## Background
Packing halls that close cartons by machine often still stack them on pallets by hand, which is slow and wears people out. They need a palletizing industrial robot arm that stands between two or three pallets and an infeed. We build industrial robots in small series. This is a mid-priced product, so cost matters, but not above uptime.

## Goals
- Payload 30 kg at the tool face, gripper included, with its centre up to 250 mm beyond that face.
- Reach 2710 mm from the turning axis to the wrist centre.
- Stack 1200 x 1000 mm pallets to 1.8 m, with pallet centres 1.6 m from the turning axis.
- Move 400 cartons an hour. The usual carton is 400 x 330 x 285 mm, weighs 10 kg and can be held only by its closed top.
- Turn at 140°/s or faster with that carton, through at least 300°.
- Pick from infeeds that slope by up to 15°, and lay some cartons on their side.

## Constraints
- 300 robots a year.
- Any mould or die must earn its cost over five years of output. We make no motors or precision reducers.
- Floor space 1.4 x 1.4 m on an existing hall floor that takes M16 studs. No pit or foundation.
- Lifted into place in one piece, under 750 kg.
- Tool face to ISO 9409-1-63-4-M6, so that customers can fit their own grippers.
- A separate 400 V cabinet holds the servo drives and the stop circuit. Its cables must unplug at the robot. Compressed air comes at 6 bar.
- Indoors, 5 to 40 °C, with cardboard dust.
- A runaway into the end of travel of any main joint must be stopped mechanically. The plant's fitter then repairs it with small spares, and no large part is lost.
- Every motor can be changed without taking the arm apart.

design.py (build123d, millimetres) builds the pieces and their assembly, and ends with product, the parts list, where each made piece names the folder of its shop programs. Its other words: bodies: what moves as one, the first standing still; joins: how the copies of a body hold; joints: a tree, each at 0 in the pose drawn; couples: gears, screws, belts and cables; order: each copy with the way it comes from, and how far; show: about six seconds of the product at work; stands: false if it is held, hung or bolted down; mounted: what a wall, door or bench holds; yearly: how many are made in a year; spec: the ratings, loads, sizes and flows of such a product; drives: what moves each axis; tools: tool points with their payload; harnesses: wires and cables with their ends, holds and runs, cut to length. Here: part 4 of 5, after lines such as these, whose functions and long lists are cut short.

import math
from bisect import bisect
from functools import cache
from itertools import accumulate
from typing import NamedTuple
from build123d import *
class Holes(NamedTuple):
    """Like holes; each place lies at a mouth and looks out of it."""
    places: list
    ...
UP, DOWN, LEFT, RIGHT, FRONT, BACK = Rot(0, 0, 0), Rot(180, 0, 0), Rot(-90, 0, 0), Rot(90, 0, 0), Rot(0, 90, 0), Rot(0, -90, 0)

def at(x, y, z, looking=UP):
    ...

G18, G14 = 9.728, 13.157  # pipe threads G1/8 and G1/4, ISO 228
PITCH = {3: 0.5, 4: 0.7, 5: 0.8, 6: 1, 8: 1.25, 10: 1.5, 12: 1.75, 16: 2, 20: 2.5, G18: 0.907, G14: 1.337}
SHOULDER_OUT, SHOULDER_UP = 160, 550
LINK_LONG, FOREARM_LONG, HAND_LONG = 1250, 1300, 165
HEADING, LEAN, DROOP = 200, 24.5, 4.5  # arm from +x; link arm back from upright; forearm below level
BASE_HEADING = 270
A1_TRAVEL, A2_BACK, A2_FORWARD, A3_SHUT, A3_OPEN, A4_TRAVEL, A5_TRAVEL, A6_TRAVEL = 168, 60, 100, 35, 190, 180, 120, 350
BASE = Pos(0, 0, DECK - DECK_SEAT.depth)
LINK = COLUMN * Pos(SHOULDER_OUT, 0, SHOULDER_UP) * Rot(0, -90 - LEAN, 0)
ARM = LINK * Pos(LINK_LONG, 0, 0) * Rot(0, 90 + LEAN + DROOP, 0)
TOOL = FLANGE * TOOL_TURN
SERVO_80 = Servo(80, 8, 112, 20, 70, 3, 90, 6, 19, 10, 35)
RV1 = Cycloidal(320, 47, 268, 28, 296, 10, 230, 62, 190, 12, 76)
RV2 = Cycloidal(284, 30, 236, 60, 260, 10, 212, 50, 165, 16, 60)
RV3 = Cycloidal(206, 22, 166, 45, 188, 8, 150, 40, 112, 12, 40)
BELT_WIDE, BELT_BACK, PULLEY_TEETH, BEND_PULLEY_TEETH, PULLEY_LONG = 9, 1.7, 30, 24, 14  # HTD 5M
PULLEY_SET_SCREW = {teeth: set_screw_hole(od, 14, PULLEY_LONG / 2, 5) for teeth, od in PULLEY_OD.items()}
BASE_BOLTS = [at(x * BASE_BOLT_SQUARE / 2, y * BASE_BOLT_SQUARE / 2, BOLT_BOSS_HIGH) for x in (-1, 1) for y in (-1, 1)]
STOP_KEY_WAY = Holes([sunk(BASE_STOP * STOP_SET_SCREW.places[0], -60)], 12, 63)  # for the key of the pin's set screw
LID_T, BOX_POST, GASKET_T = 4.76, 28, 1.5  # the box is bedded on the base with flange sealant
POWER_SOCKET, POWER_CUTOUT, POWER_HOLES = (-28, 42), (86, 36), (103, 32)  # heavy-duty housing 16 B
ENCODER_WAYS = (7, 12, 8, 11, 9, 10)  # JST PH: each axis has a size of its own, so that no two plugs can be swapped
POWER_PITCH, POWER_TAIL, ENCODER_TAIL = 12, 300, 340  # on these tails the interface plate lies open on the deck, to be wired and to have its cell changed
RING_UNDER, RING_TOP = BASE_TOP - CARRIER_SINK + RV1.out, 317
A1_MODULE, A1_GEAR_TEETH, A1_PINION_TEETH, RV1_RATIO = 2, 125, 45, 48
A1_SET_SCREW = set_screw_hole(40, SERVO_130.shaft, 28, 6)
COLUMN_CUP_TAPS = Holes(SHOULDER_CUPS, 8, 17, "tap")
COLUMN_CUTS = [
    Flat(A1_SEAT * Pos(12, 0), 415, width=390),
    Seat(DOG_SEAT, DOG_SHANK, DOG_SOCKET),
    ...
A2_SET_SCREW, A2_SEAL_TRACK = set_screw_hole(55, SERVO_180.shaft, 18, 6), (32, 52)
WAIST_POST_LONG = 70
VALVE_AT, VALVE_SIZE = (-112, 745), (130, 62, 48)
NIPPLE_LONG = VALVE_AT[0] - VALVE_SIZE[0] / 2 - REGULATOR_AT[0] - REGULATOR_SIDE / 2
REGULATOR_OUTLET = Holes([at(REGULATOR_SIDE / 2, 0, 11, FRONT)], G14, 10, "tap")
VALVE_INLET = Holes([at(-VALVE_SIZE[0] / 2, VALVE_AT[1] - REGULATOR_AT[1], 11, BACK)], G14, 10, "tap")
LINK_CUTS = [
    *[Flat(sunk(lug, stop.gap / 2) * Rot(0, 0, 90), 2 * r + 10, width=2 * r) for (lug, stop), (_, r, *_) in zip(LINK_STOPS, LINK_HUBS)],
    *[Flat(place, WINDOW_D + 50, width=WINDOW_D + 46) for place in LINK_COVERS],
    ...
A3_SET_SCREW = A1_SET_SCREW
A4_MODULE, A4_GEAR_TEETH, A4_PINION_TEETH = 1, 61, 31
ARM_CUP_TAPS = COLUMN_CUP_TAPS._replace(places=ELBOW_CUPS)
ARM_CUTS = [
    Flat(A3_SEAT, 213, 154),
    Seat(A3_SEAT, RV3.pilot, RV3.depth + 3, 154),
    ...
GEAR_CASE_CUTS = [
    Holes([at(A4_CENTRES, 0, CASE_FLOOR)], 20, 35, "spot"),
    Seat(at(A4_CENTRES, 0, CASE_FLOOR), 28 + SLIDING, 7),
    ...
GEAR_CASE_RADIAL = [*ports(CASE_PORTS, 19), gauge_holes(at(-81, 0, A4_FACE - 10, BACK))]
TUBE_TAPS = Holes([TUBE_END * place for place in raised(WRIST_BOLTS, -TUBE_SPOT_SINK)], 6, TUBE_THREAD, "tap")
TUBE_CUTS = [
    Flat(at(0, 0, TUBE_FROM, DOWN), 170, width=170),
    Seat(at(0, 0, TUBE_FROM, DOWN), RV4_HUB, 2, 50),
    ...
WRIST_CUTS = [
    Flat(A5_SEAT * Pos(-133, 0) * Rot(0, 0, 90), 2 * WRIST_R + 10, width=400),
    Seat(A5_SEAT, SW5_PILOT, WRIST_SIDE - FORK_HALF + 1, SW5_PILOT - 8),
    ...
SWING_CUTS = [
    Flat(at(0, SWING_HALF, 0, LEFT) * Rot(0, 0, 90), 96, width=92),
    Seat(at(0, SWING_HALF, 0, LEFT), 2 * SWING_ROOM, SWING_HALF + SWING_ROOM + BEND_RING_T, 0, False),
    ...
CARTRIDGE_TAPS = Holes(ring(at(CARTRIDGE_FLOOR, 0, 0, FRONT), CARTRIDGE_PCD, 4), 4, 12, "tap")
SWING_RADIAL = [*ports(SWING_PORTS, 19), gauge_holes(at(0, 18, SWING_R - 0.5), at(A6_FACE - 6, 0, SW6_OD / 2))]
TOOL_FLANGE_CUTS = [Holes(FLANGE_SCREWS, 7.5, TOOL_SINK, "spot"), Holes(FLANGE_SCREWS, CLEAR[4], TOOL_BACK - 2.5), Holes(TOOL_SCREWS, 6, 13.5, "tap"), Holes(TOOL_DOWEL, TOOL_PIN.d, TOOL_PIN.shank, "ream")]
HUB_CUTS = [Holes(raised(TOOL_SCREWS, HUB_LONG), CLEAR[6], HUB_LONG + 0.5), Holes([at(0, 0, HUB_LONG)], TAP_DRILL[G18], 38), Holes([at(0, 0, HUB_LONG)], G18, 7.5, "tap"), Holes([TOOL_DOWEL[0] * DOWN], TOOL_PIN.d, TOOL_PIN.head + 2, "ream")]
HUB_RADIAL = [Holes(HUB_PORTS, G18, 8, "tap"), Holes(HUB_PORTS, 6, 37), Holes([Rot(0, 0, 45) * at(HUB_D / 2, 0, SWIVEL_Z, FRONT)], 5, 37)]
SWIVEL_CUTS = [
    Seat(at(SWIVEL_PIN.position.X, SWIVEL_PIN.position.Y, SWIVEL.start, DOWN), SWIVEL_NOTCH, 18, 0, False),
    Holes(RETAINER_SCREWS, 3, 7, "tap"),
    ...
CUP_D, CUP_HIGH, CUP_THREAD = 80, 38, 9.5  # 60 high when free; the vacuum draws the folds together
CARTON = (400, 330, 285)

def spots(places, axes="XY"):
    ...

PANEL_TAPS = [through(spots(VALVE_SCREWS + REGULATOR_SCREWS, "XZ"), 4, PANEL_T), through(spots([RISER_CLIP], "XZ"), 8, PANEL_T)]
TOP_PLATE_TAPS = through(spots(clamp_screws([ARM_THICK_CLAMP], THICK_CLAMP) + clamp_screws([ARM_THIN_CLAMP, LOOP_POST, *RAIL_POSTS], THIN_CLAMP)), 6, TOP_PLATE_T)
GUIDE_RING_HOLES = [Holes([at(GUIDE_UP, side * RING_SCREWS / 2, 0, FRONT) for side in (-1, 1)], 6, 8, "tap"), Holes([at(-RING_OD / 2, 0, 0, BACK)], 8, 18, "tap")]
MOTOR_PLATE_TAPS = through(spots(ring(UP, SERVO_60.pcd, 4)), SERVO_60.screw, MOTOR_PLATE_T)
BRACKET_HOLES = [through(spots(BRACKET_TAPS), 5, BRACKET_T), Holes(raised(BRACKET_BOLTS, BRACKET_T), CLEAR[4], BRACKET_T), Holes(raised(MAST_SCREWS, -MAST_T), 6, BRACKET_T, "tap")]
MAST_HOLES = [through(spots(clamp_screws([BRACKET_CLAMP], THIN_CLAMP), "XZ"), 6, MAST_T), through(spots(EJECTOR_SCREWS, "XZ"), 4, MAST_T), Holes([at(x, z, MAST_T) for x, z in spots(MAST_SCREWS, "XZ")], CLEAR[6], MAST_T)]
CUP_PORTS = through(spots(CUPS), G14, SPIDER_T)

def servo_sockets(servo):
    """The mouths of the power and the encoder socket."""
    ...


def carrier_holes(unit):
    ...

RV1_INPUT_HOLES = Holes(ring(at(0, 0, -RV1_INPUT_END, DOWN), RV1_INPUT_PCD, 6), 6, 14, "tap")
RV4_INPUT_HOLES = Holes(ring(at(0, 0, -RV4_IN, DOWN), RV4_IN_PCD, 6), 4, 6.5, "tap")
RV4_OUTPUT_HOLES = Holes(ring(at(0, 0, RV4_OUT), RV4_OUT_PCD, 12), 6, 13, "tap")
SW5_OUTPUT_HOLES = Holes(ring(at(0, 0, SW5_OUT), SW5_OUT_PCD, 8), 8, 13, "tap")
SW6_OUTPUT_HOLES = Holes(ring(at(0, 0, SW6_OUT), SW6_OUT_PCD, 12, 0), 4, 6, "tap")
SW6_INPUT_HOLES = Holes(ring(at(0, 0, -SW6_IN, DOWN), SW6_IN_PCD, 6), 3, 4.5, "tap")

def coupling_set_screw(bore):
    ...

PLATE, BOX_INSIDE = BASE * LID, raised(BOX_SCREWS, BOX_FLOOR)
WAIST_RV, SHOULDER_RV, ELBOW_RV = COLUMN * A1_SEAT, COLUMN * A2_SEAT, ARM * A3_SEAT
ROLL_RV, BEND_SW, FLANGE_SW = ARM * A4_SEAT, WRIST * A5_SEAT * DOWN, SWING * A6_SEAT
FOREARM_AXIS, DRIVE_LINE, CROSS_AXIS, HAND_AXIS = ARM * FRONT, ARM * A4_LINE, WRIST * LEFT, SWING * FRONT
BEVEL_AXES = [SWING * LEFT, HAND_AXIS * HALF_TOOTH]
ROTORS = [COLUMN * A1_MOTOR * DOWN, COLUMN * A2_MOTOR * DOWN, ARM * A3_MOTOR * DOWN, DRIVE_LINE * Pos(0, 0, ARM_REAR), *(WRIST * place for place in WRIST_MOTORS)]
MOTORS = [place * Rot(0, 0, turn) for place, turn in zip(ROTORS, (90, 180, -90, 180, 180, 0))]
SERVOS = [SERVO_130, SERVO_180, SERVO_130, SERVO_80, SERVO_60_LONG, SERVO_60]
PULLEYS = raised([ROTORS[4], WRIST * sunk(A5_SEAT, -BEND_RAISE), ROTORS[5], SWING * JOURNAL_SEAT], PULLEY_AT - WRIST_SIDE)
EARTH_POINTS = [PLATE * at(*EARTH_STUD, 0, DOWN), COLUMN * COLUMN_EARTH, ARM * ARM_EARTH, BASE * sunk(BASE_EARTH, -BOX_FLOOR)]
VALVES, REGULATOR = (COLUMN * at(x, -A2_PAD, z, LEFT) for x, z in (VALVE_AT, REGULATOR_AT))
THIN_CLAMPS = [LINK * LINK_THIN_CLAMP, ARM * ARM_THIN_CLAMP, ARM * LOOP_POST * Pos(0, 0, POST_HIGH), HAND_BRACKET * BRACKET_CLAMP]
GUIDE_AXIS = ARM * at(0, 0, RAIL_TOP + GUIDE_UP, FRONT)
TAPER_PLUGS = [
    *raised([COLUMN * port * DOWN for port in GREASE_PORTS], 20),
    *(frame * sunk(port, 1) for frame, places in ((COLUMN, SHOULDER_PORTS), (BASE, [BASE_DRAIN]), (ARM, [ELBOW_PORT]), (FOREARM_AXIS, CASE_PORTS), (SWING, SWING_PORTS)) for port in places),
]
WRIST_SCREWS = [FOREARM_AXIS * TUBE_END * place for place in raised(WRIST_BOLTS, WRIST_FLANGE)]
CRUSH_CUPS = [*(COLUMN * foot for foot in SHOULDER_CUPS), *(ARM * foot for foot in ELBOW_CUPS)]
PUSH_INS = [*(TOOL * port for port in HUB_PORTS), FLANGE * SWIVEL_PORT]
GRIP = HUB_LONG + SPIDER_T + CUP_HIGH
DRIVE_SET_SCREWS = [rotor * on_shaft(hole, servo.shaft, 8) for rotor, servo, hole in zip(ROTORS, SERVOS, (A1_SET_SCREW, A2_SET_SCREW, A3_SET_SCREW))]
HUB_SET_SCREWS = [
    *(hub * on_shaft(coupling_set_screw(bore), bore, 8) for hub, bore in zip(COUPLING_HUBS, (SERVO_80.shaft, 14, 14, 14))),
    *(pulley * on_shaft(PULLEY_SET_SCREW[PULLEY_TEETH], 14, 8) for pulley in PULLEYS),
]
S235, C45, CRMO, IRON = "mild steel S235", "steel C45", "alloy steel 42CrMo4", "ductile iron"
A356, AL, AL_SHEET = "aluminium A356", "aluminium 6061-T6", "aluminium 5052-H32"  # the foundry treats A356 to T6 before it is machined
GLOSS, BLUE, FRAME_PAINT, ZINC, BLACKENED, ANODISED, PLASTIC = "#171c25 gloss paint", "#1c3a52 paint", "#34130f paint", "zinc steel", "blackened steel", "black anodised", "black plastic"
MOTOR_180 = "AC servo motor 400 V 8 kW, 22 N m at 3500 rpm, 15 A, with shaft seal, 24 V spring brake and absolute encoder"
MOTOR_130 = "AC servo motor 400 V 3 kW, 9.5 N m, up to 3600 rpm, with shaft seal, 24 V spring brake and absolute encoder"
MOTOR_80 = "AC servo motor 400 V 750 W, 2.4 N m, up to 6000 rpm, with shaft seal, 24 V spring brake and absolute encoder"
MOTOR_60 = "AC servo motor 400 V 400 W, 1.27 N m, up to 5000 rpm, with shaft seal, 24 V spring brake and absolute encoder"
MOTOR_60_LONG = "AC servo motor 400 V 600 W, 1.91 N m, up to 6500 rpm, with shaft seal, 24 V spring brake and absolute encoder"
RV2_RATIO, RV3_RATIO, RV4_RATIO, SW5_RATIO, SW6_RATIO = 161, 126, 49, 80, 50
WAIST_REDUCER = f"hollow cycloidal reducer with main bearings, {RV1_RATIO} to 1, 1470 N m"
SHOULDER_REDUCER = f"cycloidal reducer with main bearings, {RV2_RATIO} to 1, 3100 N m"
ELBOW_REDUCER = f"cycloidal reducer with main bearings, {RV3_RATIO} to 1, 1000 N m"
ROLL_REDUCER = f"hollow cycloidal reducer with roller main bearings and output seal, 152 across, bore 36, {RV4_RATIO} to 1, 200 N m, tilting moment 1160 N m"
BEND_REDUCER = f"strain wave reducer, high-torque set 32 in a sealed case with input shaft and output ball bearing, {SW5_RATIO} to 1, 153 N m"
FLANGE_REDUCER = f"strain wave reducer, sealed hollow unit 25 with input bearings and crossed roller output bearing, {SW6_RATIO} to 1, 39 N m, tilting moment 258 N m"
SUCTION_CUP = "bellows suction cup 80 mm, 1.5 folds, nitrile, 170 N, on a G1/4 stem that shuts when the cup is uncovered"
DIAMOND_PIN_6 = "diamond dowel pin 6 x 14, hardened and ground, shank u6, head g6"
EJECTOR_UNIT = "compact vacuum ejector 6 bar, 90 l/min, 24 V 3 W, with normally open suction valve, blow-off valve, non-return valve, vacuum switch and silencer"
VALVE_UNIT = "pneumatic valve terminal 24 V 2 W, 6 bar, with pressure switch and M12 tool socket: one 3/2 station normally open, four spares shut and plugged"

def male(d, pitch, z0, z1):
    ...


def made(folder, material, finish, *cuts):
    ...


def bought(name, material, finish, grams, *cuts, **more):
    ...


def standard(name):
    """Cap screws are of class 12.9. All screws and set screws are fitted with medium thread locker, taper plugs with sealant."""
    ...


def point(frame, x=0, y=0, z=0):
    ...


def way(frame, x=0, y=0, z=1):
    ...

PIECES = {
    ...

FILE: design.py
    "Elbow crush cup": (["arm"] * 2, made("elbow_crush_cup", S235, BLACKENED)),
    "Shoulder buffer": (["column"] * 2, bought("polyurethane plug buffer 46 x 8, for a 36 bore, 92 Shore A", "TPU", "black rubber", 21)),
    "Elbow buffer": (["arm"] * 2, bought("polyurethane plug buffer 34 x 5, for a 25 bore, 92 Shore A", "TPU", "black rubber", 8)),
    "Buffer screw": (["column", "column", "arm", "arm"], standard("ISO4762 M8x20")),
    "Waist reducer case": (["column"], bought(WAIST_REDUCER, "alloy steel", "black steel", 12000)),
    "Waist reducer carrier": (["base"], bought(WAIST_REDUCER, "alloy steel", "black steel", 16000, carrier_holes(RV1))),
    "Waist O-ring": (["column"], standard("ORING 263x3")),
    "Waist reducer input": (["A1 gear"], bought(WAIST_REDUCER, "alloy steel", "bright steel", 3000, RV1_INPUT_HOLES)),
    "Centre gear": (["A1 gear"], made("centre_gear", CRMO, "bright steel")),
    "Centre gear screw": (["A1 gear"] * 6, standard("ISO4762 M6x30")),
    "Gear bearing inner ring": (["A1 gear"], bought("ball bearing 6816-2RS", "bearing steel", "bright steel", 55)),
    "Gear bearing outer ring": (["column"], bought("ball bearing 6816-2RS", "bearing steel", "bright steel", 95)),
    "Tube seal": (["column"], bought("rotary shaft seal 70 x 90 x 10, type A, FKM", "rubber FKM", "black rubber", 36)),
    "Column": (["column"], made("column", IRON, GLOSS, *COLUMN_CUTS, COLUMN_CUP_TAPS)),
    "Stop dog": (["column"], made("stop_dog", CRMO, BLACKENED)),
    "Taper plug": (["column"] * 4 + ["base"] + ["arm"] * 3 + ["swing"] * 2, bought("pipe plug DIN 906 R1/8", "steel", ZINC, 3, threads=[male(G18, PITCH[G18], 0, -8)])),
    "Waist case screw": (["column"] * 16, standard("ISO4762 M10x55")),
    "Waist carrier screw": (["base"] * 12, standard("ISO4762 M12x45")),
    "Waist pinion": (["A1 rotor"], made("waist_pinion", CRMO, "bright steel", A1_SET_SCREW)),
    "Waist motor O-ring": (["column"], standard("ORING 110x2")),
    "Face O-ring": (["column", "link arm", "link arm"], standard("ORING 70x3")),
    "Drive set screw": (["A1 rotor", "A2 rotor", "A3 rotor"], standard("ISO4026 M6x8")),
    "A1 motor stator": (["column"], bought(MOTOR_130, "steel", "#1c1c22 paint", 8500)),
    "A1 motor rotor": (["A1 rotor"], bought(MOTOR_130, "steel", "bright steel", 3200)),
    "A1 motor brake": (["column"], bought(MOTOR_130, "steel", "grey steel", 1500)),
    "A1 motor encoder": (["column"], bought(MOTOR_130, "aluminium", "aluminium", 500)),
    "A1 motor screw": (["column"] * 4, standard("ISO4762 M8x25")),
    "A2 motor stator": (["column"], bought(MOTOR_180, "steel", "#1c1c22 paint", 18000)),
    "A2 motor rotor": (["A2 rotor"], bought(MOTOR_180, "steel", "bright steel", 6900)),
    "A2 motor brake": (["column"], bought(MOTOR_180, "steel", "grey steel", 2800)),
    "A2 motor encoder": (["column"], bought(MOTOR_180, "aluminium", "aluminium", 700)),
    "A2 motor screw": (["column"] * 4, standard("ISO4762 M12x40")),
    "A3 motor stator": (["arm"], bought(MOTOR_130, "steel", "#1c1c22 paint", 8500)),
    "A3 motor rotor": (["A3 rotor"], bought(MOTOR_130, "steel", "bright steel", 3200)),
    "A3 motor brake": (["arm"], bought(MOTOR_130, "steel", "grey steel", 1500)),
    "A3 motor encoder": (["arm"], bought(MOTOR_130, "aluminium", "aluminium", 500)),
    "A3 motor screw": (["arm"] * 4, standard("ISO4762 M8x25")),
    "A4 motor stator": (["arm"], bought(MOTOR_80, "steel", "#1c1c22 paint", 1700)),
    "A4 motor rotor": (["A4 rotor"], bought(MOTOR_80, "steel", "bright steel", 650)),
    "A4 motor brake": (["arm"], bought(MOTOR_80, "steel", "grey steel", 450)),
    "A4 motor encoder": (["arm"], bought(MOTOR_80, "aluminium", "aluminium", 100)),
    "A4 motor screw": (["arm"] * 4, standard("ISO4762 M6x20")),
    "A5 motor stator": (["forearm"], bought(MOTOR_60_LONG, "steel", "#1c1c22 paint", 1250)),
    "A5 motor rotor": (["A5 rotor"], bought(MOTOR_60_LONG, "steel", "bright steel", 470)),
    "A5 motor brake": (["forearm"], bought(MOTOR_60_LONG, "steel", "grey steel", 250)),
    "A5 motor encoder": (["forearm"], bought(MOTOR_60_LONG, "aluminium", "aluminium", 60)),
    "A5 motor screw": (["forearm"] * 4, standard("ISO4762 M5x12")),
    "A6 motor stator": (["forearm"], bought(MOTOR_60, "steel", "#1c1c22 paint", 950)),
    "A6 motor rotor": (["A6 rotor"], bought(MOTOR_60, "steel", "bright steel", 350)),
    "A6 motor brake": (["forearm"], bought(MOTOR_60, "steel", "grey steel", 250)),
    "A6 motor encoder": (["forearm"], bought(MOTOR_60, "aluminium", "aluminium", 60)),
    "A6 motor screw": (["forearm"] * 4, standard("ISO4762 M5x12")),
    "Shoulder reducer case": (["column"], bought(SHOULDER_REDUCER, "alloy steel", "black steel", 10000)),
    "Shoulder reducer carrier": (["link arm"], bought(SHOULDER_REDUCER, "alloy steel", "black steel", 24000, carrier_holes(RV2))),
    "Shoulder O-ring": (["column"], standard("ORING 231x3")),
    "Shoulder reducer input": (["A2 rotor"], bought(SHOULDER_REDUCER, "alloy steel", "bright steel", 950)),
    "Shoulder sleeve": (["A2 rotor"], made("shoulder_sleeve", CRMO, "bright steel", A2_SET_SCREW)),
    "Shoulder seal": (["column"], bought("rotary shaft seal 55 x 72 x 8, type A, FKM", "rubber FKM", "black rubber", 19)),
    "Shoulder case screw": (["column"] * 16, standard("ISO4762 M10x50")),
    "Hose plate": (["column"], made("hose_plate", S235, GLOSS)),
    "Hose plate screw": (["column"] * 2, standard("ISO4762 M8x20")),
    "Waist post": (["column"], bought("hexagon standoff M8 x 70, female", "steel", ZINC, 60, Holes([DOWN, at(0, 0, WAIST_POST_LONG)], 8, 16, "tap"))),
    "Cable clip": (["column"] * 2, bought("rubber-lined P-clip DIN 3016, 28 x 20", "steel", ZINC, 30)),
    "Waist post screw": (["column"], standard("ISO4762 M8x20")),
    "Cable clip screw": (["column"] * 2, standard("ISO4762 M8x12")),
    "Cable conduit fitting": (["column"], bought("conduit gland M50x1.5 with strain relief", "PA6", PLASTIC, 55, threads=[male(50, 1.5, 0, -13)])),
    "Cable conduit nut": (["column"], bought("gland lock nut M50x1.5", "PA6", PLASTIC, 8, threads=[male(50, 1.5, 0, 7) | {"male": False}])),
    "Air conduit fitting": (["column"], bought("conduit gland M32x1.5 with strain relief", "PA6", PLASTIC, 25, threads=[male(32, 1.5, 0, -13)])),
    "Air conduit nut": (["column"], bought("gland lock nut M32x1.5", "PA6", PLASTIC, 4, threads=[male(32, 1.5, 0, 7) | {"male": False}])),
    "Air panel": (["column"], made("air_panel", AL, "aluminium", *PANEL_TAPS)),
    "Air panel screw": (["column"] * 2, standard("ISO4762 M8x25")),
    "Valve terminal": (["column"], bought(VALVE_UNIT, "aluminium", "aluminium", 620, VALVE_INLET)),
    "Nipple": (["column"], bought("swivelling double nipple G1/4 with sealing rings", "brass", "nickel", 35, threads=[male(G14, PITCH[G14], 0, -7), male(G14, PITCH[G14], NIPPLE_LONG, NIPPLE_LONG + 7)])),
    "Valve screw": (["column"] * 2, standard("ISO4762 M4x30")),
    "Regulator": (["column"], bought("air filter regulator G1/4 with gauge, 10 bar", "aluminium", "light grey paint", 450, REGULATOR_OUTLET)),
    "Regulator knob": (["column"], bought("air filter regulator G1/4 with gauge, 10 bar", "acetal", PLASTIC, 30)),
    "Regulator screw": (["column"] * 2, standard("ISO4762 M4x55")),
    "Link arm": (["link arm"], made("link_arm", A356, GLOSS, *LINK_CUTS)),
    "Shoulder pressure ring": (["link arm"], made("shoulder_pressure_ring", CRMO, BLACKENED)),
    "Elbow pressure ring": (["link arm"], made("elbow_pressure_ring", CRMO, BLACKENED)),
    "Shoulder carrier screw": (["link arm"] * 12, standard("ISO4762 M16x60")),
    "Elbow carrier screw": (["link arm"] * 12, standard("ISO4762 M12x50")),
    "Grease plug": (["link arm"] * 2, bought("screw plug G1/8 with seal", "steel", ZINC, 6, threads=[male(G18, PITCH[G18], 0, -6)])),
    "Shoulder cap": (["link arm"], made("shoulder_cap", AL_SHEET, GLOSS)),
    "Elbow cap": (["link arm"], made("elbow_cap", AL_SHEET, GLOSS)),
    "Cap screw": (["link arm"] * 8, standard("ISO4762 M5x12")),
    "Access cover": (["link arm"] * 3, made("access_cover", AL_SHEET, GLOSS)),
    "Access cover screw": (["link arm"] * 12, standard("ISO4762 M5x12")),
    "Twin clamp": (["link arm"] * 6, made("twin_clamp", "PP", PLASTIC)),
    "Twin clamp washer": (["link arm"] * 6, standard("ISO7089 M6")),
    "Twin clamp screw": (["link arm"] * 6, standard("ISO4762 M6x75")),
    "Air hose clamp": (["link arm", "arm", "arm", "swing", "link arm", "arm", "arm", "swing"], bought("pipe clamp half DIN 3015, group 5, 28 mm", "PP", PLASTIC, 30)),
    "Air clamp plate": (["link arm", "arm", "arm", "swing"], bought("cover plate DIN 3015, group 5", "steel", BLACKENED, 48)),
    "Air clamp screw": (["link arm", "link arm", "arm", "arm", "swing", "swing"], standard("ISO4762 M6x70")),
    "Loop clamp screw": (["arm"] * 2, standard("ISO4762 M6x120")),
    "Elbow reducer case": (["arm"], bought(ELBOW_REDUCER, "alloy steel", "black steel", 3800)),
    "Elbow reducer carrier": (["link arm"], bought(ELBOW_REDUCER, "alloy steel", "black steel", 9200, carrier_holes(RV3))),
    "Elbow O-ring": (["arm"], standard("ORING 161x3")),
    "Elbow reducer input": (["A3 rotor"], bought(ELBOW_REDUCER, "alloy steel", "bright steel", 950)),
    "Elbow sleeve": (["A3 rotor"], made("elbow_sleeve", CRMO, "bright steel", A3_SET_SCREW)),
    "Elbow seal": (["arm"], bought("rotary shaft seal 30 x 47 x 7, type A, FKM", "rubber FKM", "black rubber", 10)),
    "Elbow case screw": (["arm"] * 16, standard("ISO4762 M8x40")),
    "Arm housing": (["arm"], made("arm_housing", A356, GLOSS, *ARM_CUTS, ARM_CUP_TAPS)),
    "Rear cover": (["arm"], made("rear_cover", "PC-ABS", "#3d3f49 plastic")),
    "Rear cover washer": (["arm"] * 4, standard("ISO7089 M6")),
    "Rear cover screw": (["arm"] * 4, standard("ISO4762 M6x16")),
    "Top plate": (["arm"], made("top_plate", S235, GLOSS, TOP_PLATE_TAPS)),
    "Top plate screw": (["arm"] * 4, standard("ISO4762 M8x25")),
    "Grommet": (["arm"], bought("rubber cable grommet 30 x 18", "rubber", "black rubber", 12)),
    "Cable clamp": (["arm"] * 2, bought("pipe clamp half DIN 3015, group 6, 48 mm", "PP", PLASTIC, 38)),
    "Cable clamp plate": (["arm"], bought("cover plate DIN 3015, group 6", "steel", BLACKENED, 58)),
    "Cable clamp screw": (["arm"] * 2, standard("ISO4762 M6x75")),
    "Post": (["arm"] * 3, made("post", AL, ANODISED)),
    "Rail": (["arm"], made("rail", S235, GLOSS)),
    "Rail screw": (["arm"] * 4, standard("ISO4762 M6x70")),
    "Guide ring": (["arm"] * 2, made("guide_ring", AL, ANODISED, *GUIDE_RING_HOLES)),
    "Guide ring screw": (["arm"] * 4, standard("ISO4762 M6x16")),
    "Guide knob": (["arm"] * 2, bought("star knob 40 with stud M8 x 16", "steel", PLASTIC, 30, threads=[male(8, PITCH[8], 0, 16)])),
    "Guide tube": (["arm"], made("guide_tube", AL, ANODISED)),
    "Trumpet": (["arm"] * 2, made("trumpet", AL, ANODISED)),
    "Gear case": (["arm"], made("gear_case", AL, GLOSS, *GEAR_CASE_CUTS, *GEAR_CASE_RADIAL)),
    "Gear case washer": (["arm"] * 6, bought("hardened washer DIN 6340 8.4 x 23 x 4", "steel", BLACKENED, 11)),
    "Gear case screw": (["arm"] * 6, standard("ISO4762 M8x35")),
    "Sealing cap": (["arm"] * 6, bought("gearbox sealing cap 24 x 7, NBR on steel", "rubber NBR", "black rubber", 4)),
    "Liner seal": (["arm"], bought("rotary shaft seal 32 x 45 x 7, type A, FKM", "rubber FKM", "black rubber", 8)),
    "Pinion seal": (["arm"], bought("rotary shaft seal 15 x 24 x 7, type A, FKM", "rubber FKM", "black rubber", 3)),
    "Roll O-ring": (["arm"], standard("ORING 123x3")),
    "Forearm O-ring": (["forearm"], standard("ORING 60x3")),
    "Drive shaft": (["A4 rotor"], made("drive_shaft", C45, BLACKENED)),
    "Motor hub": (["A4 rotor"], bought("jaw coupling hub, size 19, bore 19, keyway", "aluminium", "aluminium", 75, coupling_set_screw(SERVO_80.shaft))),
    "Shaft hub": (["A4 rotor"] * 3, bought("jaw coupling hub, size 19, bore 14, keyway", "aluminium", "aluminium", 82, coupling_set_screw(14))),
    "Coupling spider": (["A4 rotor"] * 2, bought("jaw coupling spider, size 19, 98 Shore A, free of backlash, 17 N m", "TPU", "red rubber", 7)),
    "Shaft key": (["A4 rotor", "A4 rotor", "A4 rotor", "A6 cross shaft", "A6 wave"], bought("parallel key DIN 6885 A 5 x 5 x 10", "steel", "bright steel", 1.7)),
    "Roll pinion": (["A4 rotor"], made("roll_pinion", CRMO, "bright steel")),
    "Pinion bearing inner ring": (["A4 rotor"] * 2, bought("ball bearing 6902-2RS", "bearing steel", "bright steel", 5)),
    "Pinion bearing outer ring": (["arm"] * 2, bought("ball bearing 6902-2RS", "bearing steel", "bright steel", 11)),
    "Circlip": (["A4 rotor"], bought("external circlip DIN 471 15 x 1", "spring steel", "black steel", 0.8, flexible=True)),
    "Roll gear": (["A4 gear"], made("roll_gear", CRMO, "bright steel")),
    "Roll gear screw": (["A4 gear"] * 6, standard("ISO4762 M4x16")),
    "Roll reducer case": (["arm"], bought(ROLL_REDUCER, "alloy steel", "black steel", 3900)),
    "Roll reducer output": (["forearm"], bought(ROLL_REDUCER, "bearing steel", "bright steel", 1380, RV4_OUTPUT_HOLES)),
    "Roll reducer input": (["A4 gear"], bought(ROLL_REDUCER, "alloy steel", "bright steel", 400, RV4_INPUT_HOLES)),
    "Roll case screw": (["arm"] * 12, standard("ISO4762 M5x20")),
    "Forearm tube": (["forearm"], made("forearm_tube", A356, GLOSS, *TUBE_CUTS, TUBE_TAPS)),
    "Roll output washer": (["forearm"] * 12, standard("ISO7089 M6")),
    "Roll output screw": (["forearm"] * 12, standard("ISO4762 M6x25")),
    "Liner": (["forearm"], made("liner", AL, ANODISED)),
    "Wrist housing": (["forearm"], made("wrist_housing", A356, GLOSS, *WRIST_CUTS)),
    "Wrist diamond pin": (["forearm"], bought(DIAMOND_PIN_6, "steel", "bright steel", 2.7)),
    "Wrist washer": (["forearm"] * 8, standard("ISO7089 M6")),
    "Wrist screw": (["forearm"] * 8, standard("ISO4762 M6x30")),
    "Motor plate": (["forearm"] * 2, made("motor_plate", S235, ZINC, MOTOR_PLATE_TAPS)),
    "Motor plate screw": (["forearm"] * 4, standard("ISO4762 M5x16")),
    "Motor bar": (["forearm"] * 2, made("motor_bar", AL, "aluminium")),

    "Motor bar screw": (["forearm"] * 4, standard("ISO4762 M5x40")),
    "Bend pulley": (["A5 rotor"], bought("timing pulley HTD 5M, 24 teeth, 9 mm belt, flanged, bore 14, keyway", "aluminium", "aluminium", 35, PULLEY_SET_SCREW[BEND_PULLEY_TEETH])),
    "Motor pulley": (["A6 rotor"], bought("timing pulley HTD 5M, 30 teeth, 9 mm belt, flanged, bore 14, keyway", "aluminium", "aluminium", 55, PULLEY_SET_SCREW[PULLEY_TEETH])),
    "Driven pulley": (["A5 wave", "A6 cross shaft"], bought("timing pulley HTD 5M, 30 teeth, 9 mm belt, plain, bore 14, keyway", "aluminium", "aluminium", 50, PULLEY_SET_SCREW[PULLEY_TEETH])),
    "Hub set screw": (["A4 rotor", "A4 rotor", "A4 rotor", "A4 rotor", "A5 rotor", "A5 wave", "A6 rotor", "A6 cross shaft"], standard("ISO4026 M5x8")),
    "A5 belt": (["forearm"], bought("timing belt HTD 5M, 9 wide, 635 long", "rubber", "black rubber", 20, flexible=True)),
    "A6 belt": (["forearm"], bought("timing belt HTD 5M, 9 wide, 425 long", "rubber", "black rubber", 13, flexible=True)),
    "Wrist cover": (["forearm"], made("wrist_cover", A356, GLOSS)),
    "Wrist cover screw": (["forearm"] * 5, standard("ISO4762 M5x30")),
    "Bend cover": (["forearm"], made("bend_cover", A356, GLOSS)),
    "Bend cover screw": (["forearm"] * 5, standard("ISO4762 M5x55")),
    "Cover gasket": (["forearm"] * 2, made("cover_gasket", "rubber NBR", "black rubber")),
    "Bend reducer case": (["forearm"], bought(BEND_REDUCER, "alloy steel", "black steel", 1650)),
    "Bend reducer output": (["swing"], bought(BEND_REDUCER, "bearing steel", "bright steel", 560, SW5_OUTPUT_HOLES)),
    "Bend reducer input": (["A5 wave"], bought(BEND_REDUCER, "alloy steel", "bright steel", 600)),
    "Bend case screw": (["forearm"] * 12, standard("ISO4762 M5x45")),
    "Journal": (["forearm"], made("journal", C45, BLACKENED)),
    "Journal screw": (["forearm"] * 6, standard("ISO4762 M5x16")),
    "Swing bearing inner ring": (["forearm"], bought("ball bearing 6908-2RS", "bearing steel", "bright steel", 40)),
    "Swing bearing outer ring": (["swing"], bought("ball bearing 6908-2RS", "bearing steel", "bright steel", 72)),
    "Swing housing": (["swing"], made("swing_housing", A356, GLOSS, *SWING_CUTS, CARTRIDGE_TAPS, *SWING_RADIAL)),
    "Swing seal": (["swing"], bought("rotary shaft seal 50 x 62 x 5, type A, FKM", "rubber FKM", "black rubber", 8)),
    "Bend O-ring": (["swing"], standard("ORING 53x2")),
    "Bend pressure ring": (["swing"], made("bend_pressure_ring", CRMO, BLACKENED)),
    "Bend output screw": (["swing"] * 8, standard("ISO4762 M8x20")),
    "Bevel seal": (["forearm", "swing"], bought("rotary shaft seal 12 x 24 x 7, type A, FKM", "rubber FKM", "black rubber", 4)),
    "Bevel shaft": (["A6 cross shaft", "A6 wave"], made("bevel_shaft", CRMO, "bright steel")),
    "Mitre gear": (["A6 cross shaft", "A6 wave"], bought("mitre gear module 1.5, 24 teeth, hardened, bore 10, keyway", "alloy steel", "bright steel", 55)),
    "Mitre key": (["A6 cross shaft", "A6 wave"], bought("parallel key DIN 6885 A 3 x 3 x 10", "steel", "bright steel", 0.7)),
    "Bevel bearing inner ring": (["A6 cross shaft", "A6 cross shaft", "A6 wave", "A6 wave"], bought("ball bearing 6001-2RS", "bearing steel", "bright steel", 7)),
    "Bevel bearing outer ring": (["forearm", "forearm", "swing", "swing"], bought("ball bearing 6001-2RS", "bearing steel", "bright steel", 14)),
    "Cartridge": (["swing"], made("cartridge", C45, BLACKENED)),
    "Cartridge O-ring": (["swing"], standard("ORING 36x2.5")),
    "Cartridge screw": (["swing"] * 4, standard("ISO4762 M4x16")),
    "Flange reducer case": (["swing"], bought(FLANGE_REDUCER, "alloy steel", "black steel", 1428)),
    "Flange reducer output": (["flange"], bought(FLANGE_REDUCER, "bearing steel", "bright steel", 420, SW6_OUTPUT_HOLES)),
    "Flange reducer input": (["A6 wave"], bought(FLANGE_REDUCER, "alloy steel", "bright steel", 200, SW6_INPUT_HOLES)),
    "Input hub": (["A6 wave"], made("input_hub", C45, BLACKENED)),
    "Input hub screw": (["A6 wave"] * 6, standard("ISO4762 M3x10")),
    "Flange case screw": (["swing"] * 8, standard("ISO4762 M4x20")),
    "Bracket screw": (["swing"] * 4, standard("ISO4762 M4x25")),
    "Tool flange": (["flange"], made("tool_flange", C45, "bright steel", *TOOL_FLANGE_CUTS)),
    "Tool flange screw": (["flange"] * 8, standard("ISO4762 M4x20")),
    "Tool dowel": (["flange"], bought(DIAMOND_PIN_6, "steel", "bright steel", 2.7)),
    "Hose bracket": (["swing"], made("hose_bracket", S235, BLUE, *BRACKET_HOLES)),
    "Hose mast": (["swing"], made("hose_mast", AL, BLUE, *MAST_HOLES)),
    "Mast screw": (["swing"] * 2, standard("ISO4762 M6x16")),
    "Ejector": (["swing"], bought(EJECTOR_UNIT, "aluminium", "aluminium", 195)),
    "Ejector screw": (["swing"] * 2, standard("ISO4762 M4x35")),
    "Swivel ring": (["swing"], made("swivel_ring", AL, ANODISED, *SWIVEL_CUTS)),
    "Swivel retainer": (["swing"], made("swivel_retainer", S235, BLACKENED)),
    "Retainer screw": (["swing"] * 4, standard("ISO4762 M3x8")),
    "Spacer": (["swing"], made("spacer", AL, "aluminium")),
    "Swivel screw": (["swing"], standard("ISO4762 M5x40")),
    "Swivel bearing inner ring": (["flange"], bought("ball bearing 6815-2RS", "bearing steel", "bright steel", 52)),
    "Swivel bearing outer ring": (["swing"], bought("ball bearing 6815-2RS", "bearing steel", "bright steel", 90)),
    "Gripper hub": (["flange"], made("gripper_hub", AL, ANODISED, *HUB_CUTS, *HUB_RADIAL)),
    "Hub O-ring": (["flange"] * 2, bought("O-ring 75.5 x 2.5, FKM 80, PTFE-coated for rotary use", "rubber FKM", "black rubber", 2)),
    "Hub plug": (["flange"], bought("screw plug G1/8 with seal", "steel", ZINC, 6, threads=[male(G18, PITCH[G18], 0, -6)])),
    "Push-in fitting": (["flange", "flange", "flange", "flange", "swing"], bought("push-in fitting R1/8, taper thread with sealant, for 8 mm hose", "brass", "nickel", 12, threads=[male(G18, PITCH[G18], 0, -6)])),
    "Spider": (["flange"], made("spider", AL, ANODISED, CUP_PORTS)),
    "Gripper screw": (["flange"] * 4, standard("ISO4762 M6x80")),
    "Cup elbow": (["flange"] * 4, bought("push-in elbow, G1/4 male, swivelling, for 8 mm hose", "brass", PLASTIC, 25, threads=[male(G14, PITCH[G14], 0, 6)])),
    "Cup stem": (["flange"] * 4, bought(SUCTION_CUP, "brass", "nickel", 28, threads=[male(G14, PITCH[G14], 0, -CUP_THREAD)])),
    "Suction cup": (["flange"] * 4, bought(SUCTION_CUP, "rubber NBR", "#4f9a62 rubber", 39, flexible=True)),
    "Carton": (["flange"], bought("filled carton 400 x 330 x 285", "card", "white", 10000, prop=True)),
}


def each(name, *numbers):
    """The copies of a piece, or those of these numbers."""
    return [f"{name}-{k}" for k in numbers or range(1, len(PIECES[name][0]) + 1)]


def unit(name, number=1):
    """The parts of one bought motor, reducer or bearing."""
    return [f"{piece}-{number}" for piece in PIECES if piece.startswith(name + " ") and not piece.endswith("screw")]


def put(what, frame=UP, travel=130):
    """A step that brings copies, or all copies of a piece, in along the z of frame."""
    return {"put": [what] if what[0] == "@" else each(what) if isinstance(what, str) else what, "from": way(frame), "travel": travel}


def one_by_one(name, frames, numbers=None):
    return [put(each(name, k), frame, 40) for k, frame in zip(numbers or range(1, len(frames) + 1), frames)]


def aside(name, frame, travel, *steps):
    return [{"group": name, "steps": list(steps)}, put("@" + name, frame, travel)]


def hub_on(name, number, frame, screw):
    """A keyed hub or pulley, and the set screw that locks it."""
    return [put(each(name, number), frame, 60), put(each("Hub set screw", screw), HUB_SET_SCREWS[screw - 1], 20)]


def sleeve_on(name, k):
    return [put(name, ROTORS[k - 1]), put(each("Drive set screw", k), DRIVE_SET_SCREWS[k - 1], 20)]


def plugs(*numbers):
    return one_by_one("Taper plug", [TAPER_PLUGS[k - 1] for k in numbers], numbers)


def buffers(joint, *screws):
    """The two cups of a stop, each with its screw and its buffer."""
    return [put([copy], CRUSH_CUPS[n - 1], 110) for k, n in enumerate(screws, 1) for copy in (f"{joint} crush cup-{k}", f"Buffer screw-{n}", f"{joint} buffer-{k}")]


def motor(k, travel, *on_shaft):
    back = ROTORS[k - 1] * DOWN
    return [*aside(f"A{k} drive", back, travel, put(unit(f"A{k} motor")), *on_shaft), put(f"A{k} motor screw", back, 50)]


def wrist_motor(k, pulley, screws):
    side, n = ROTORS[k - 1], k - 4
    steps = put(each("Motor plate", n)), put(unit(f"A{k} motor"), side * DOWN), put(f"A{k} motor screw", side * DOWN), *hub_on(pulley, 1, side, 3 + 2 * n)
    return [*aside(f"A{k} drive", side, 160, *steps), put(screws, side)]


def bevel_steps(n, housing):
    axis = BEVEL_AXES[n - 1]
    return [
        put(housing), put(each("Bevel seal", n), axis * DOWN),
        *aside(f"bevel spindle {n}", axis, 130, put(each("Bevel shaft", n)), put(unit("Bevel bearing", 2 * n), axis * DOWN)), put(unit("Bevel bearing", 2 * n - 1), axis * DOWN),
        {"put": each("Mitre key", n), "path": [[4 * v for v in way(axis * FRONT)], [20 * v for v in way(axis * DOWN)]]},
        put(each("Shaft key", n + 3), axis * FRONT, 20), put(each("Mitre gear", n), axis * DOWN),
    ]


def air_clamp(n):
    return [put(each("Air hose clamp", k), THIN_CLAMPS[n - 1], 40) for k in (n, n + 4)] + [put(each("Air clamp plate", n), THIN_CLAMPS[n - 1], 40)]


LINK_OUTSIDE, LINK_INSIDE = LINK * LEFT, LINK * RIGHT
ORDER = [
    *aside("platform", UP, 50, put("Deck plate"), put("Robot pad", DOWN), put("Cross channel", DOWN), put("Side channel", DOWN, 200), put("Foot", DOWN)),
    put("Base dowel"), put("Base diamond pin"),
    *aside(
        "waist", UP, 200,
        put("Column"), put("Stop dog", DOWN), *plugs(1, 2, 3, 4), put("Tube seal", DOWN),
        *aside("waist gear", DOWN, 200, put(unit("Waist reducer")), put("Waist O-ring"), put("Centre gear"), put("Centre gear screw"), put(unit("Gear bearing"))),
        put("Waist case screw", DOWN), *aside("waist lining", DOWN, 220, put("Cable tube"), put("Tube O-ring", UP, 200)),
        *aside("base frame", DOWN, 100, put("Base"), *plugs(5), put("Drain O-ring"), put("Stop bush"), put("Stop pin"), put("Stop set screw", STOP_KEY_WAY.places[0]), put("Stop sleeve")),
        put("Waist carrier screw", DOWN), {"put": each("Waist grommet"), "path": [[0, 0, 14], [120 * v for v in way(LINK_INSIDE)]]},
    ),
    *[{"put": each("Base bolt", k), "path": [[0, 0, 80], [2 * x, 2 * y, 0]]} for k, (x, y) in enumerate(spots(BASE_BOLTS), 1)],
    put("Junction box", PLATE), *aside("strain relief", PLATE, 220, put("Tie bar"), put("Tie post", PLATE)), put(each("Box screw") + each("Tie bar screw"), PLATE, 220),
    put(each("Earth lock washer", 4), PLATE, 220), put("Base bonding screw", PLATE, 220), put("Box gasket", PLATE),
    put("Waist motor O-ring"), *motor(1, 120, *sleeve_on("Waist pinion", 1)),
    put("Shoulder seal", SHOULDER_RV),
    *aside("shoulder gear", SHOULDER_RV, 130, put(unit("Shoulder reducer")), put("Shoulder O-ring", SHOULDER_RV * DOWN)),
    put("Shoulder case screw", SHOULDER_RV), *buffers("Shoulder", 1, 2),
    put(each("Earth lock washer", 2), LINK_INSIDE), put(each("Bonding screw", 1), LINK_INSIDE),
    put(each("Face O-ring", 1), LINK_INSIDE), *motor(2, 150, *sleeve_on("Shoulder sleeve", 2)),
    *aside(
        "hose entry", SHOULDER_RV, 150,
        put("Hose plate"), put(each("Cable conduit fitting") + each("Air conduit fitting"), SHOULDER_RV), put(each("Cable conduit nut") + each("Air conduit nut"), LINK_INSIDE),
    ),
    put("Hose plate screw", SHOULDER_RV),
    *aside(
        "air set", LINK_INSIDE, 120,
        put("Air panel"), put("Waist post", LINK_INSIDE), put("Waist post screw", VALVES),
        *aside("air units", VALVES, 60, put("Valve terminal"), put("Nipple", VALVES * BACK), put(["Regulator-1", "Regulator knob-1"], VALVES * BACK)),
        put(each("Valve screw") + each("Regulator screw"), VALVES),
    ),
    put("Air panel screw", LINK_INSIDE), put("Supply clip"), put("Supply clip screw"),
    *aside("link", LINK_OUTSIDE, 100, put("Link arm"), put(each("Face O-ring", 2, 3), LINK_INSIDE), put("Access cover", LINK_INSIDE), put("Access cover screw", LINK_INSIDE)),
    put("Shoulder pressure ring", LINK_OUTSIDE), put("Shoulder carrier screw", LINK_OUTSIDE),
    *aside(
        "elbow", LINK_INSIDE, 100,
        put("Arm housing"), put("Elbow seal", ELBOW_RV),
        *aside("elbow gear", ELBOW_RV, 200, put(unit("Elbow reducer")), put("Elbow O-ring", LINK_INSIDE, 200)),
        put("Elbow case screw", ELBOW_RV), *plugs(6), *buffers("Elbow", 3, 4),
    ),
    put("Elbow pressure ring", LINK_OUTSIDE), put("Elbow carrier screw", LINK_OUTSIDE), put("Grease plug", LINK_OUTSIDE),
    put(each("Shoulder cap") + each("Elbow cap"), LINK_OUTSIDE), put("Cap screw", LINK_OUTSIDE),
    *aside(
        "roll pinion", FOREARM_AXIS, 130,
        put("Gear case"), *plugs(7, 8), put("Liner seal", FOREARM_AXIS), put("Pinion seal", DRIVE_LINE * DOWN),
        *aside("pinion spindle", DRIVE_LINE, 200, put("Roll pinion"), put(unit("Pinion bearing", 2), DRIVE_LINE * DOWN)),
        put(unit("Pinion bearing", 1), DRIVE_LINE * DOWN), put("Circlip", DRIVE_LINE * DOWN), put(each("Shaft key", 3), DRIVE_LINE * FRONT), *hub_on("Shaft hub", 3, DRIVE_LINE * DOWN, 4),
    ),
    put("Gear case washer", FOREARM_AXIS), put("Gear case screw", FOREARM_AXIS), put("Sealing cap", FOREARM_AXIS),
    *aside("roll gear", FOREARM_AXIS, 130, put(unit("Roll reducer")), put("Roll O-ring", FOREARM_AXIS * DOWN), put("Roll gear", FOREARM_AXIS * DOWN), put("Roll gear screw", FOREARM_AXIS * DOWN)),
    put("Roll case screw", FOREARM_AXIS),
    *aside(
        "drive shaft", DRIVE_LINE * DOWN, 620,
        put("Drive shaft"), put(each("Shaft key", 1, 2), DRIVE_LINE * FRONT), *hub_on("Shaft hub", 1, DRIVE_LINE * DOWN, 2), *hub_on("Shaft hub", 2, DRIVE_LINE, 3),
        *one_by_one("Coupling spider", [DRIVE_LINE * DOWN, DRIVE_LINE]),
    ),
    *motor(4, 80, *hub_on("Motor hub", 1, DRIVE_LINE, 1)),
    put(each("Earth lock washer", 3), ARM * BACK), put(each("Bonding screw", 2), ARM * BACK),
    *aside("forearm", FOREARM_AXIS, 160, put("Forearm tube"), put("Wrist diamond pin", FOREARM_AXIS), put("Liner", FOREARM_AXIS, 400), put("Forearm O-ring", FOREARM_AXIS * DOWN, 160)),
    put("Roll output washer", FOREARM_AXIS, 300), put("Roll output screw", FOREARM_AXIS, 300),
    *aside(
        "wrist", FOREARM_AXIS, 80,
        put("Wrist housing"), *aside("swing", HAND_AXIS, 130, put("Swing housing"), *plugs(9, 10), put("Bend O-ring", LINK_INSIDE)),
        put(unit("Bend reducer"), LINK_INSIDE), put("Bend case screw", LINK_INSIDE),
        put("Bend pressure ring", CROSS_AXIS), put("Bend output screw", CROSS_AXIS), put(unit("Swing bearing"), CROSS_AXIS), put("Swing seal", CROSS_AXIS),
        *aside("cross shaft", CROSS_AXIS, 100, *bevel_steps(1, "Journal")),
        put("Journal screw", CROSS_AXIS),
        *aside("flange shaft", HAND_AXIS, 130, *bevel_steps(2, "Cartridge"), put("Cartridge O-ring", HAND_AXIS * DOWN)),
        put("Cartridge screw", HAND_AXIS),
        *aside("flange gear", HAND_AXIS, 130, put(unit("Flange reducer")), put("Input hub", HAND_AXIS * DOWN), put("Input hub screw", HAND_AXIS * DOWN)),
        put("Flange case screw", HAND_AXIS),
    ),
    *one_by_one("Wrist washer", WRIST_SCREWS), *one_by_one("Wrist screw", WRIST_SCREWS),
    put("Top plate", ARM), put("Top plate screw", ARM), put("Grommet", ARM), put("Post", ARM),
    put(each("Twin clamp", 1, 2, 3), LINK_OUTSIDE), put(each("Cable clamp", 1), ARM), put(each("Cable clamp", 2), ARM), put("Cable clamp plate", ARM), put("Cable clamp screw", ARM),
    put("Cable clip", LINK_INSIDE), put("Cable clip screw", LINK_INSIDE),
    put(each("Twin clamp", 4, 5, 6), LINK_OUTSIDE), put("Twin clamp washer", LINK_OUTSIDE), put("Twin clamp screw", LINK_OUTSIDE),
    *motor(3, 130, *sleeve_on("Elbow sleeve", 3)),
    put("Motor bar", LINK_INSIDE), *wrist_motor(5, "Bend pulley", "Motor bar screw"), *wrist_motor(6, "Motor pulley", "Motor plate screw"),
    *hub_on("Driven pulley", 1, PULLEYS[1], 6), *hub_on("Driven pulley", 2, PULLEYS[3], 8),
    {"put": ["A5 belt-1", "A6 belt-1"], "in_place": "wound"},  # endless belts, slipped over the pulleys and tensioned at the motor plates' slots
    *air_clamp(1), put(each("Air clamp screw", 1, 2), LINK_OUTSIDE), *air_clamp(2), put(each("Air clamp screw", 3, 4), ARM), *air_clamp(3), put("Loop clamp screw", ARM),
    *aside("guide rail", ARM, 100, put("Rail"), put("Guide ring", ARM), put("Guide ring screw", ARM * DOWN)),
    put("Rail screw", ARM), put("Guide tube", GUIDE_AXIS, 450), *one_by_one("Trumpet", [GUIDE_AXIS * DOWN, GUIDE_AXIS]), put("Guide knob", ARM),
    put("Rear cover", ARM * BACK, 200), put("Rear cover washer", ARM * BACK, 200), put("Rear cover screw", ARM * BACK, 200),
    *one_by_one("Cover gasket", [LINK_INSIDE, LINK_OUTSIDE]),
    put("Bend cover", LINK_INSIDE), put("Bend cover screw", LINK_INSIDE), put("Wrist cover", LINK_OUTSIDE), put("Wrist cover screw", LINK_OUTSIDE),
    *aside(
        "interface", PLATE, 80,
        put("Interface plate"), put(each("Power socket") + each("Data socket"), PLATE), put(each("Power socket screw") + each("Data socket screw"), PLATE),
        put(each("Earth lock washer", 1), PLATE * DOWN), put("Earth screw", PLATE * DOWN), *[put([copy], PLATE) for copy in ("Earth nut-1", *each("Earth washer"), "Earth nut-2")],
        put("Board post", PLATE * DOWN), put("Board post screw", PLATE), put("Encoder board", PLATE * DOWN), put("Board screw", PLATE * DOWN),
    ),
    put("Interface plate screw", PLATE),
    put("Hose bracket", TOOL, 260), put("Bracket screw", TOOL), put("Hose mast", CROSS_AXIS), put("Mast screw", CROSS_AXIS),
    put("Ejector", CROSS_AXIS), put("Ejector screw", CROSS_AXIS), *air_clamp(4), put(each("Air clamp screw", 5, 6), CROSS_AXIS),
    *aside("pinned flange", TOOL, 130, put("Tool flange"), put("Tool dowel", TOOL)), put("Tool flange screw", TOOL),
    put("Spacer", TOOL), put("Swivel screw", TOOL),
    *aside(
        "hub", TOOL, 80,
        put("Gripper hub"), put(each("Hub O-ring", 1), TOOL * DOWN), put(each("Hub O-ring", 2), TOOL), put("Hub plug", TOOL),
        *aside("swivel", TOOL * DOWN, 60, put("Swivel ring"), put(unit("Swivel bearing"), TOOL * DOWN), put("Swivel retainer", TOOL * DOWN), put("Retainer screw", TOOL * DOWN)),
    ),
    *one_by_one("Push-in fitting", PUSH_INS),
    *aside("spider", TOOL, 80, put("Spider"), put("Cup elbow", TOOL * DOWN), *[put([f"Cup stem-{k}", f"Suction cup-{k}"], TOOL) for k in (1, 2, 3, 4)]),
    put("Gripper screw", TOOL), put("Carton", TOOL),
]

WELDS = [
    *[[copy, "Deck plate-1"] for copy in each("Robot pad") + each("Side channel") + each("Cross channel")],
    *[[cross, side] for cross in each("Cross channel") for side in each("Side channel")],
    *[[f"Foot-{k}", f"Side channel-{(k + 1) // 2}"] for k in (1, 2, 3, 4)],
]  # MAG fillet welds
PRESSED = [
    ["Gear bearing inner ring-1", "Centre gear-1"], ["Swing bearing outer ring-1", "Swing housing-1"], ["Swivel bearing outer ring-1", "Swivel ring-1"],
    *[[copy, "Roll pinion-1"] for copy in each("Pinion bearing inner ring")], *[[f"Bevel bearing inner ring-{k}", f"Bevel shaft-{(k + 1) // 2}"] for k in (1, 2, 3, 4)],
    ["Stop bush-1", "Base-1"], ["Stop dog-1", "Column-1"], *[[f"{joint} buffer-{k}", f"{joint} crush cup-{k}"] for joint in ("Shoulder", "Elbow") for k in (1, 2)],
    ["Swing seal-1", "Swing housing-1"], *[[copy, "Gear case-1"] for copy in each("Sealing cap")],
    ["Pinion seal-1", "Gear case-1"], ["Bevel seal-1", "Journal-1"], ["Bevel seal-2", "Cartridge-1"], ["Waist grommet-1", "Cable tube-1"], ["Stop sleeve-1", "Stop pin-1"],
    ["Tube seal-1", "Column-1"], ["Shoulder seal-1", "Column-1"], ["Elbow seal-1", "Arm housing-1"], ["Liner seal-1", "Gear case-1"], ["Grommet-1", "Top plate-1"],  # their rubber is 0.3 oversize, and drawn as fitted
    ["Mitre gear-1", "Bevel shaft-1"], ["Mitre gear-2", "Bevel shaft-2"], ["Liner-1", "Forearm tube-1"],
    *[[pin, plate] for pin in ("Base dowel-1", "Base diamond pin-1") for plate in ("Deck plate-1", "Robot pad-1")],  # the round dowel is m6 in H7, and drawn at its nominal size
    ["Wrist diamond pin-1", "Forearm tube-1"], ["Tool dowel-1", "Tool flange-1"],
]


def hinge(name, on, moves, frame, *travel):
    return {"name": name, "type": "hinge", "on": on, "moves": moves, "at": point(frame), "axis": way(frame)} | ({"range": list(travel)} if travel else {})


ELBOW_ANGLE, WRIST_ANGLE = 90 - LEAN - DROOP, 90 - DROOP
JOINTS = [
    hinge("A1", "base", "column", BASE * Pos(0, 0, RING_UNDER), BASE_HEADING - HEADING - A1_TRAVEL, BASE_HEADING - HEADING + A1_TRAVEL),
    hinge("A2", "column", "link arm", SHOULDER_RV, LEAN - A2_BACK, LEAN + A2_FORWARD),
    hinge("A3", "link arm", "arm", ELBOW_RV, ELBOW_ANGLE - A3_OPEN, ELBOW_ANGLE - A3_SHUT),
    hinge("A4", "arm", "forearm", ROLL_RV, -A4_TRAVEL, A4_TRAVEL),
    hinge("A5", "forearm", "swing", CROSS_AXIS, -A5_TRAVEL - WRIST_ANGLE, A5_TRAVEL - WRIST_ANGLE),
    hinge("A6", "swing", "flange", FLANGE_SW, -A6_TRAVEL, A6_TRAVEL),
    *[hinge(f"A{k} rotor", on, f"A{k} rotor", ROTORS[k - 1]) for k, on in enumerate(("column", "column", "arm", "arm", "forearm", "forearm"), 1)],
    *[hinge(name, on, name, frame) for name, on, frame in (
        ("A1 gear", "column", WAIST_RV), ("A4 gear", "arm", ROLL_RV), ("A5 wave", "forearm", PULLEYS[1]), ("A6 wave", "swing", FLANGE_SW),
        ("A6 cross shaft", "swing", PULLEYS[3]),  # it runs in the forearm's journal, on the fifth axis; its turn is counted from the swing housing
    )],
]
COUPLES = [
    *[{"follows": follower, "drive": axis, "ratio": ratio, "between": [f"{name} reducer input-1", f"{name} reducer {part}-1"], "unit": True} for follower, axis, ratio, name, part in (
        ("A1 gear", "A1", -RV1_RATIO, "Waist", "carrier"), ("A2 rotor", "A2", RV2_RATIO, "Shoulder", "carrier"), ("A3 rotor", "A3", -RV3_RATIO, "Elbow", "carrier"),
        ("A4 gear", "A4", -RV4_RATIO, "Roll", "output"), ("A5 wave", "A5", SW5_RATIO, "Bend", "output"), ("A6 wave", "A6", -SW6_RATIO, "Flange", "output"),
    )],
    {"follows": "A1 rotor", "drive": "A1 gear", "ratio": -A1_GEAR_TEETH / A1_PINION_TEETH, "between": ["Waist pinion-1", "Centre gear-1"]},
    {"follows": "A4 rotor", "drive": "A4 gear", "ratio": -A4_GEAR_TEETH / A4_PINION_TEETH, "between": ["Roll pinion-1", "Roll gear-1"]},
    {"follows": "A6 cross shaft", "drive": "A6 wave", "ratio": -1, "between": ["Mitre gear-1", "Mitre gear-2"]},
    {"follows": "A5 rotor", "drive": "A5 wave", "between": ["Bend pulley-1", "Driven pulley-1"], "belt": "A5 belt-1"},
    {"follows": "A6 rotor", "drive": "A6 cross shaft", "between": ["Motor pulley-1", "Driven pulley-2"], "belt": "A6 belt-1"},
]
# Rated and peak N m at the joint, degrees a second: the lesser of what motor and reducer give.
RATINGS = [(1000, 2900, 160), (2830, 7500, 130), (950, 2500, 170), (170, 400, 360), (140, 300, 370), (39, 98, 600)]
DRIVES = [
    {"joint": f"A{k}", "by": [f"A{k} motor stator-1", f"A{k} motor rotor-1"], "rated": rated, "peak": peak, "speed": speed, "brake": True} | ({"with": "A5"} if k == 6 else {})
    for k, (rated, peak, speed) in enumerate(RATINGS, 1)
]


def carry(waist, reach, height, turn, seconds, roll=0):
    """A move that brings the carton's underside, level, to this reach and height above the floor."""
    x, z = reach - SHOULDER_OUT, height + CARTON[2] + GRIP + HAND_LONG - BASE.position.Z - SHOULDER_UP
    span = math.hypot(x, z)
    elbow = math.degrees(math.acos((LINK_LONG**2 + FOREARM_LONG**2 - span**2) / (2 * LINK_LONG * FOREARM_LONG)))
    rise = math.degrees(math.atan2(z, x) + math.acos((LINK_LONG**2 + span**2 - FOREARM_LONG**2) / (2 * LINK_LONG * span)))
    a2, a3 = round(90 + LEAN - rise, 1), round(ELBOW_ANGLE - elbow, 1)
    return {"move": {"A1": waist, "A2": a2, "A3": a3, "A4": roll, "A5": -a2 - a3, "A6": turn}, "seconds": seconds}


PALLET_TOP = 450
SHOW = [carry(-20, 1600, PALLET_TOP, -20, 1.2), carry(-20, 1450, 1100, -20, 0.8), carry(70, 1400, 1200, 0, 1, 20), carry(165, 1600, 1000, 75, 1.1), carry(165, 1600, PALLET_TOP, 75, 0.8), carry(165, 1300, 1200, 75, 0.7), carry(0, 950, 1210, 0, 1.4)]


# ================================================================ wiring
# The cabinet (left out) holds the six drives, the brake outputs and the stop circuit, which cuts both.
# Power socket: per axis U, V, W at 400 V (A1 and A3 6.5 A, A2 15 A, A4 2 A, A5 1.8 A, A6 1.2 A), earth, and 24 V for the brake (1 A, wrist 0.4 A), each on wires of its own.
# Earth: the cabinet's conductor goes between the washers on the interface plate's stud; box and base, column and arm have a wire each, and every motor its core.
# The base bolts bond the platform through bare seats and threads. Along the link arm the plastic conduit is a second insulation.
# Data socket: 24 V, 0.2 A and one RS-485 pair to the encoder board, which gives each encoder 5 V, 3.6 V back-up and a pair.
# Each encoder's screen lies on pin 7 at both ends: on the plug's shell at the motor, and on the board's ground plane, which six posts bond to the plate.
# Air: 6 bar through regulator and main valve to the ejector. It sucks without current, and its non-return valve shuts the cups off if the air fails.
# Gripper signals, 24 V 0.2 A by way of the valve terminal: AIR_OFF, RELEASE and BLOW out; the arm lifts only while AIR_OK and GRIPPED come back, and sets down if one drops.
# Waist: the wires lie loose and greased in a sleeve. 650 of its 915 mm lie along A1 and twist by 260 degrees a metre at most; no cable there is over 6 mm, which bears 300.
TOOL_CORES = [("IO_24V", "brown", 0.1), ("RELEASE", "white", 0.05), ("IO_0V", "blue", 0.2), ("GRIPPED", "black", 0.01), ("BLOW", "grey", 0.05)]
VALVE_CORES = [*TOOL_CORES, ("AIR_OFF", "pink", 0.05), ("AIR_OK", "violet", 0.01)]


def signal_cable(cores, d, start, stop):
    return {"kind": f"{len(cores)}x0.25 torsion robot cable", "d": d, "from": start, "to": stop, "cores": [[net, str(pin), str(pin), colour, load] for pin, (net, colour, load) in enumerate(cores, 1)]}


def encoder_nets(k):
    return ["+5V", "GND", f"E{k}_A", f"E{k}_B", "VBAT", "GND", "GND"]


def end(on, by, place, **more):
    return {"on": on, "by": by, "at": point(place), "out": way(place), "row": way(place, 1, 0, 0)} | more


def hold(place, **how):
    return how | {"at": point(place), "along": way(place)}


def clamped(copy, place, clamp, bore=0):
    return hold(place * at(0, clamp.bores[bore][0], clamp.high, FRONT), by=copy)


def led(frame, *points):
    return [point(frame, *p) for p in points]


def covered(cover, *via):
    return {"via": list(via), "cover": cover}


def branches(start, points, **lengths):
    return [[start, length, *points, plug] for plug, length in lengths.items()]


def sleeved(runs):
    """Gives the first of these runs, the motor's wires, a second insulation."""
    return [covered("sleeve", *runs[0]), *runs[1:]]


def hose(name, after, ends, runs, holds=None, kind="blue PU hose", d=8):
    return {"name": name, "after": after, "ends": dict(zip("ab", ends)), "holds": holds or {}, "runs": runs, "cables": [{"kind": kind, "d": d, "from": "a", "to": "b"}]}


def motor_cores(k, amps, brake):
    cores = zip(("U", "V", "W", "PE", "BRAKE+", "BRAKE-"), ("brown", "black", "grey", "green-yellow", "red", "blue"), (amps, amps, amps, 0, brake, brake))
    return [(net if net == "PE" else f"A{k}_{net}", pin, colour, load) for pin, (net, colour, load) in enumerate(cores, 1)]


def motor_wires(k, amps, mm2):
    """The large motors have single fine-stranded wires, which bear the waist's twist."""
    return [[net, f"x{k}.{pin}", f"m{k}.{pin}", f"{mm2 if pin < 5 else 0.5} mm2 {colour} flex 600 V", load] for net, pin, colour, load in motor_cores(k, amps, 1)]


def motor_cable(k, amps):
    return {"kind": "6x0.34 torsion robot cable 600 V", "d": 6, "from": f"x{k}", "to": f"m{k}", "cores": [[net, str(pin), str(pin), colour, load] for net, pin, colour, load in motor_cores(k, amps, 0.4)]}


def encoder_cable(k):
    cores = zip(encoder_nets(k), ("red", "black", "green", "yellow", "orange", "white", "screen"), (0.07, 0.07, 0.02, 0.02, 0.001, 0.001, 0))
    return {"kind": "6x0.14 screened twisted robot cable", "d": 5, "from": f"j{k}", "to": f"e{k}", "cores": [[net, str(pin), str(pin), colour, load] for pin, (net, colour, load) in enumerate(cores, 1)]}


def axis_ends(k):
    power, encoder = (MOTORS[k - 1] * mouth for mouth in servo_sockets(SERVOS[k - 1]))
    late = {"keyed": f"label A{k}"} | ({"fitted_in_place": True} if k > 3 else {}) | ({"after": "A5 belt-1"} if k > 4 else {})
    return {
        f"x{k}": end("Power socket-1", "ferrule", PLATE * at(POWER_SOCKET[0] + POWER_PITCH * (k - 4), POWER_SOCKET[1], LID_T - 18, DOWN) * Rot(0, 0, 90), pitch=5),
        f"j{k}": {"board": "Encoder board-1", "ref": f"J{k}", "keyed": f"the only plug of {ENCODER_WAYS[k - 1]} ways"},
        f"m{k}": end(f"A{k} motor stator-1", "M23 6" if k < 4 else "M12 power 6", power, **late),
        f"e{k}": end(f"A{k} motor stator-1", "M17 7" if k < 4 else "M8 8", encoder, **late),
    }


def power_tail(k, x):
    """Stowed as a bow under the box's roof; the single wires of the large motors are sleeved."""
    via = [f"x{k}", POWER_TAIL, *led(PLATE, (x, -5, -55), (x, -68, -85), (x / 2, -5, -118)), "box"]
    return covered("sleeve", *via) if k < 4 else via


def encoder_tail(k, x):
    """Stowed as one hanging turn."""
    return [f"j{k}", ENCODER_TAIL, *led(PLATE, (x, 5, -88), (x, 38, -120), (x, 70, -90), (x, 40, -60), (x / 2, 14, -92)), "box"]


CABLE_CONDUIT, AIR_CONDUIT = "conduit 36", "conduit 21"
CABLE_SET = {
    "name": "Cable set", "after": "Cable clamp-1",
    "ends": {
        **{name: spec for k in range(1, 7) for name, spec in axis_ends(k).items()},
        "x7": end("Power socket-1", "ferrule", PLATE * at(POWER_SOCKET[0] + 36, POWER_SOCKET[1] - 9, LID_T - 18, DOWN) * Rot(0, 0, 90), pitch=2.2),
        "x8": end("Power socket-1", "ferrule", PLATE * at(POWER_SOCKET[0] + 36, POWER_SOCKET[1] + 5, LID_T - 18, DOWN) * Rot(0, 0, 90), pitch=5),
        "column": end("Bonding screw-1", "ring M6", EARTH_POINTS[1] * RIGHT, row=way(EARTH_POINTS[1])),
        "housing": end("Bonding screw-2", "ring M6", EARTH_POINTS[2] * RIGHT, row=way(EARTH_POINTS[2])),
        "base": end("Base bonding screw-1", "ring M6", EARTH_POINTS[3] * FRONT, row=way(EARTH_POINTS[3])),
        "valve": end("Valve terminal-1", "M12 8", VALVES * at(10, -VALVE_SIZE[1] / 2, 11, RIGHT), exit=way(VALVES, 1, 0, 0), row=way(VALVES)),
    },
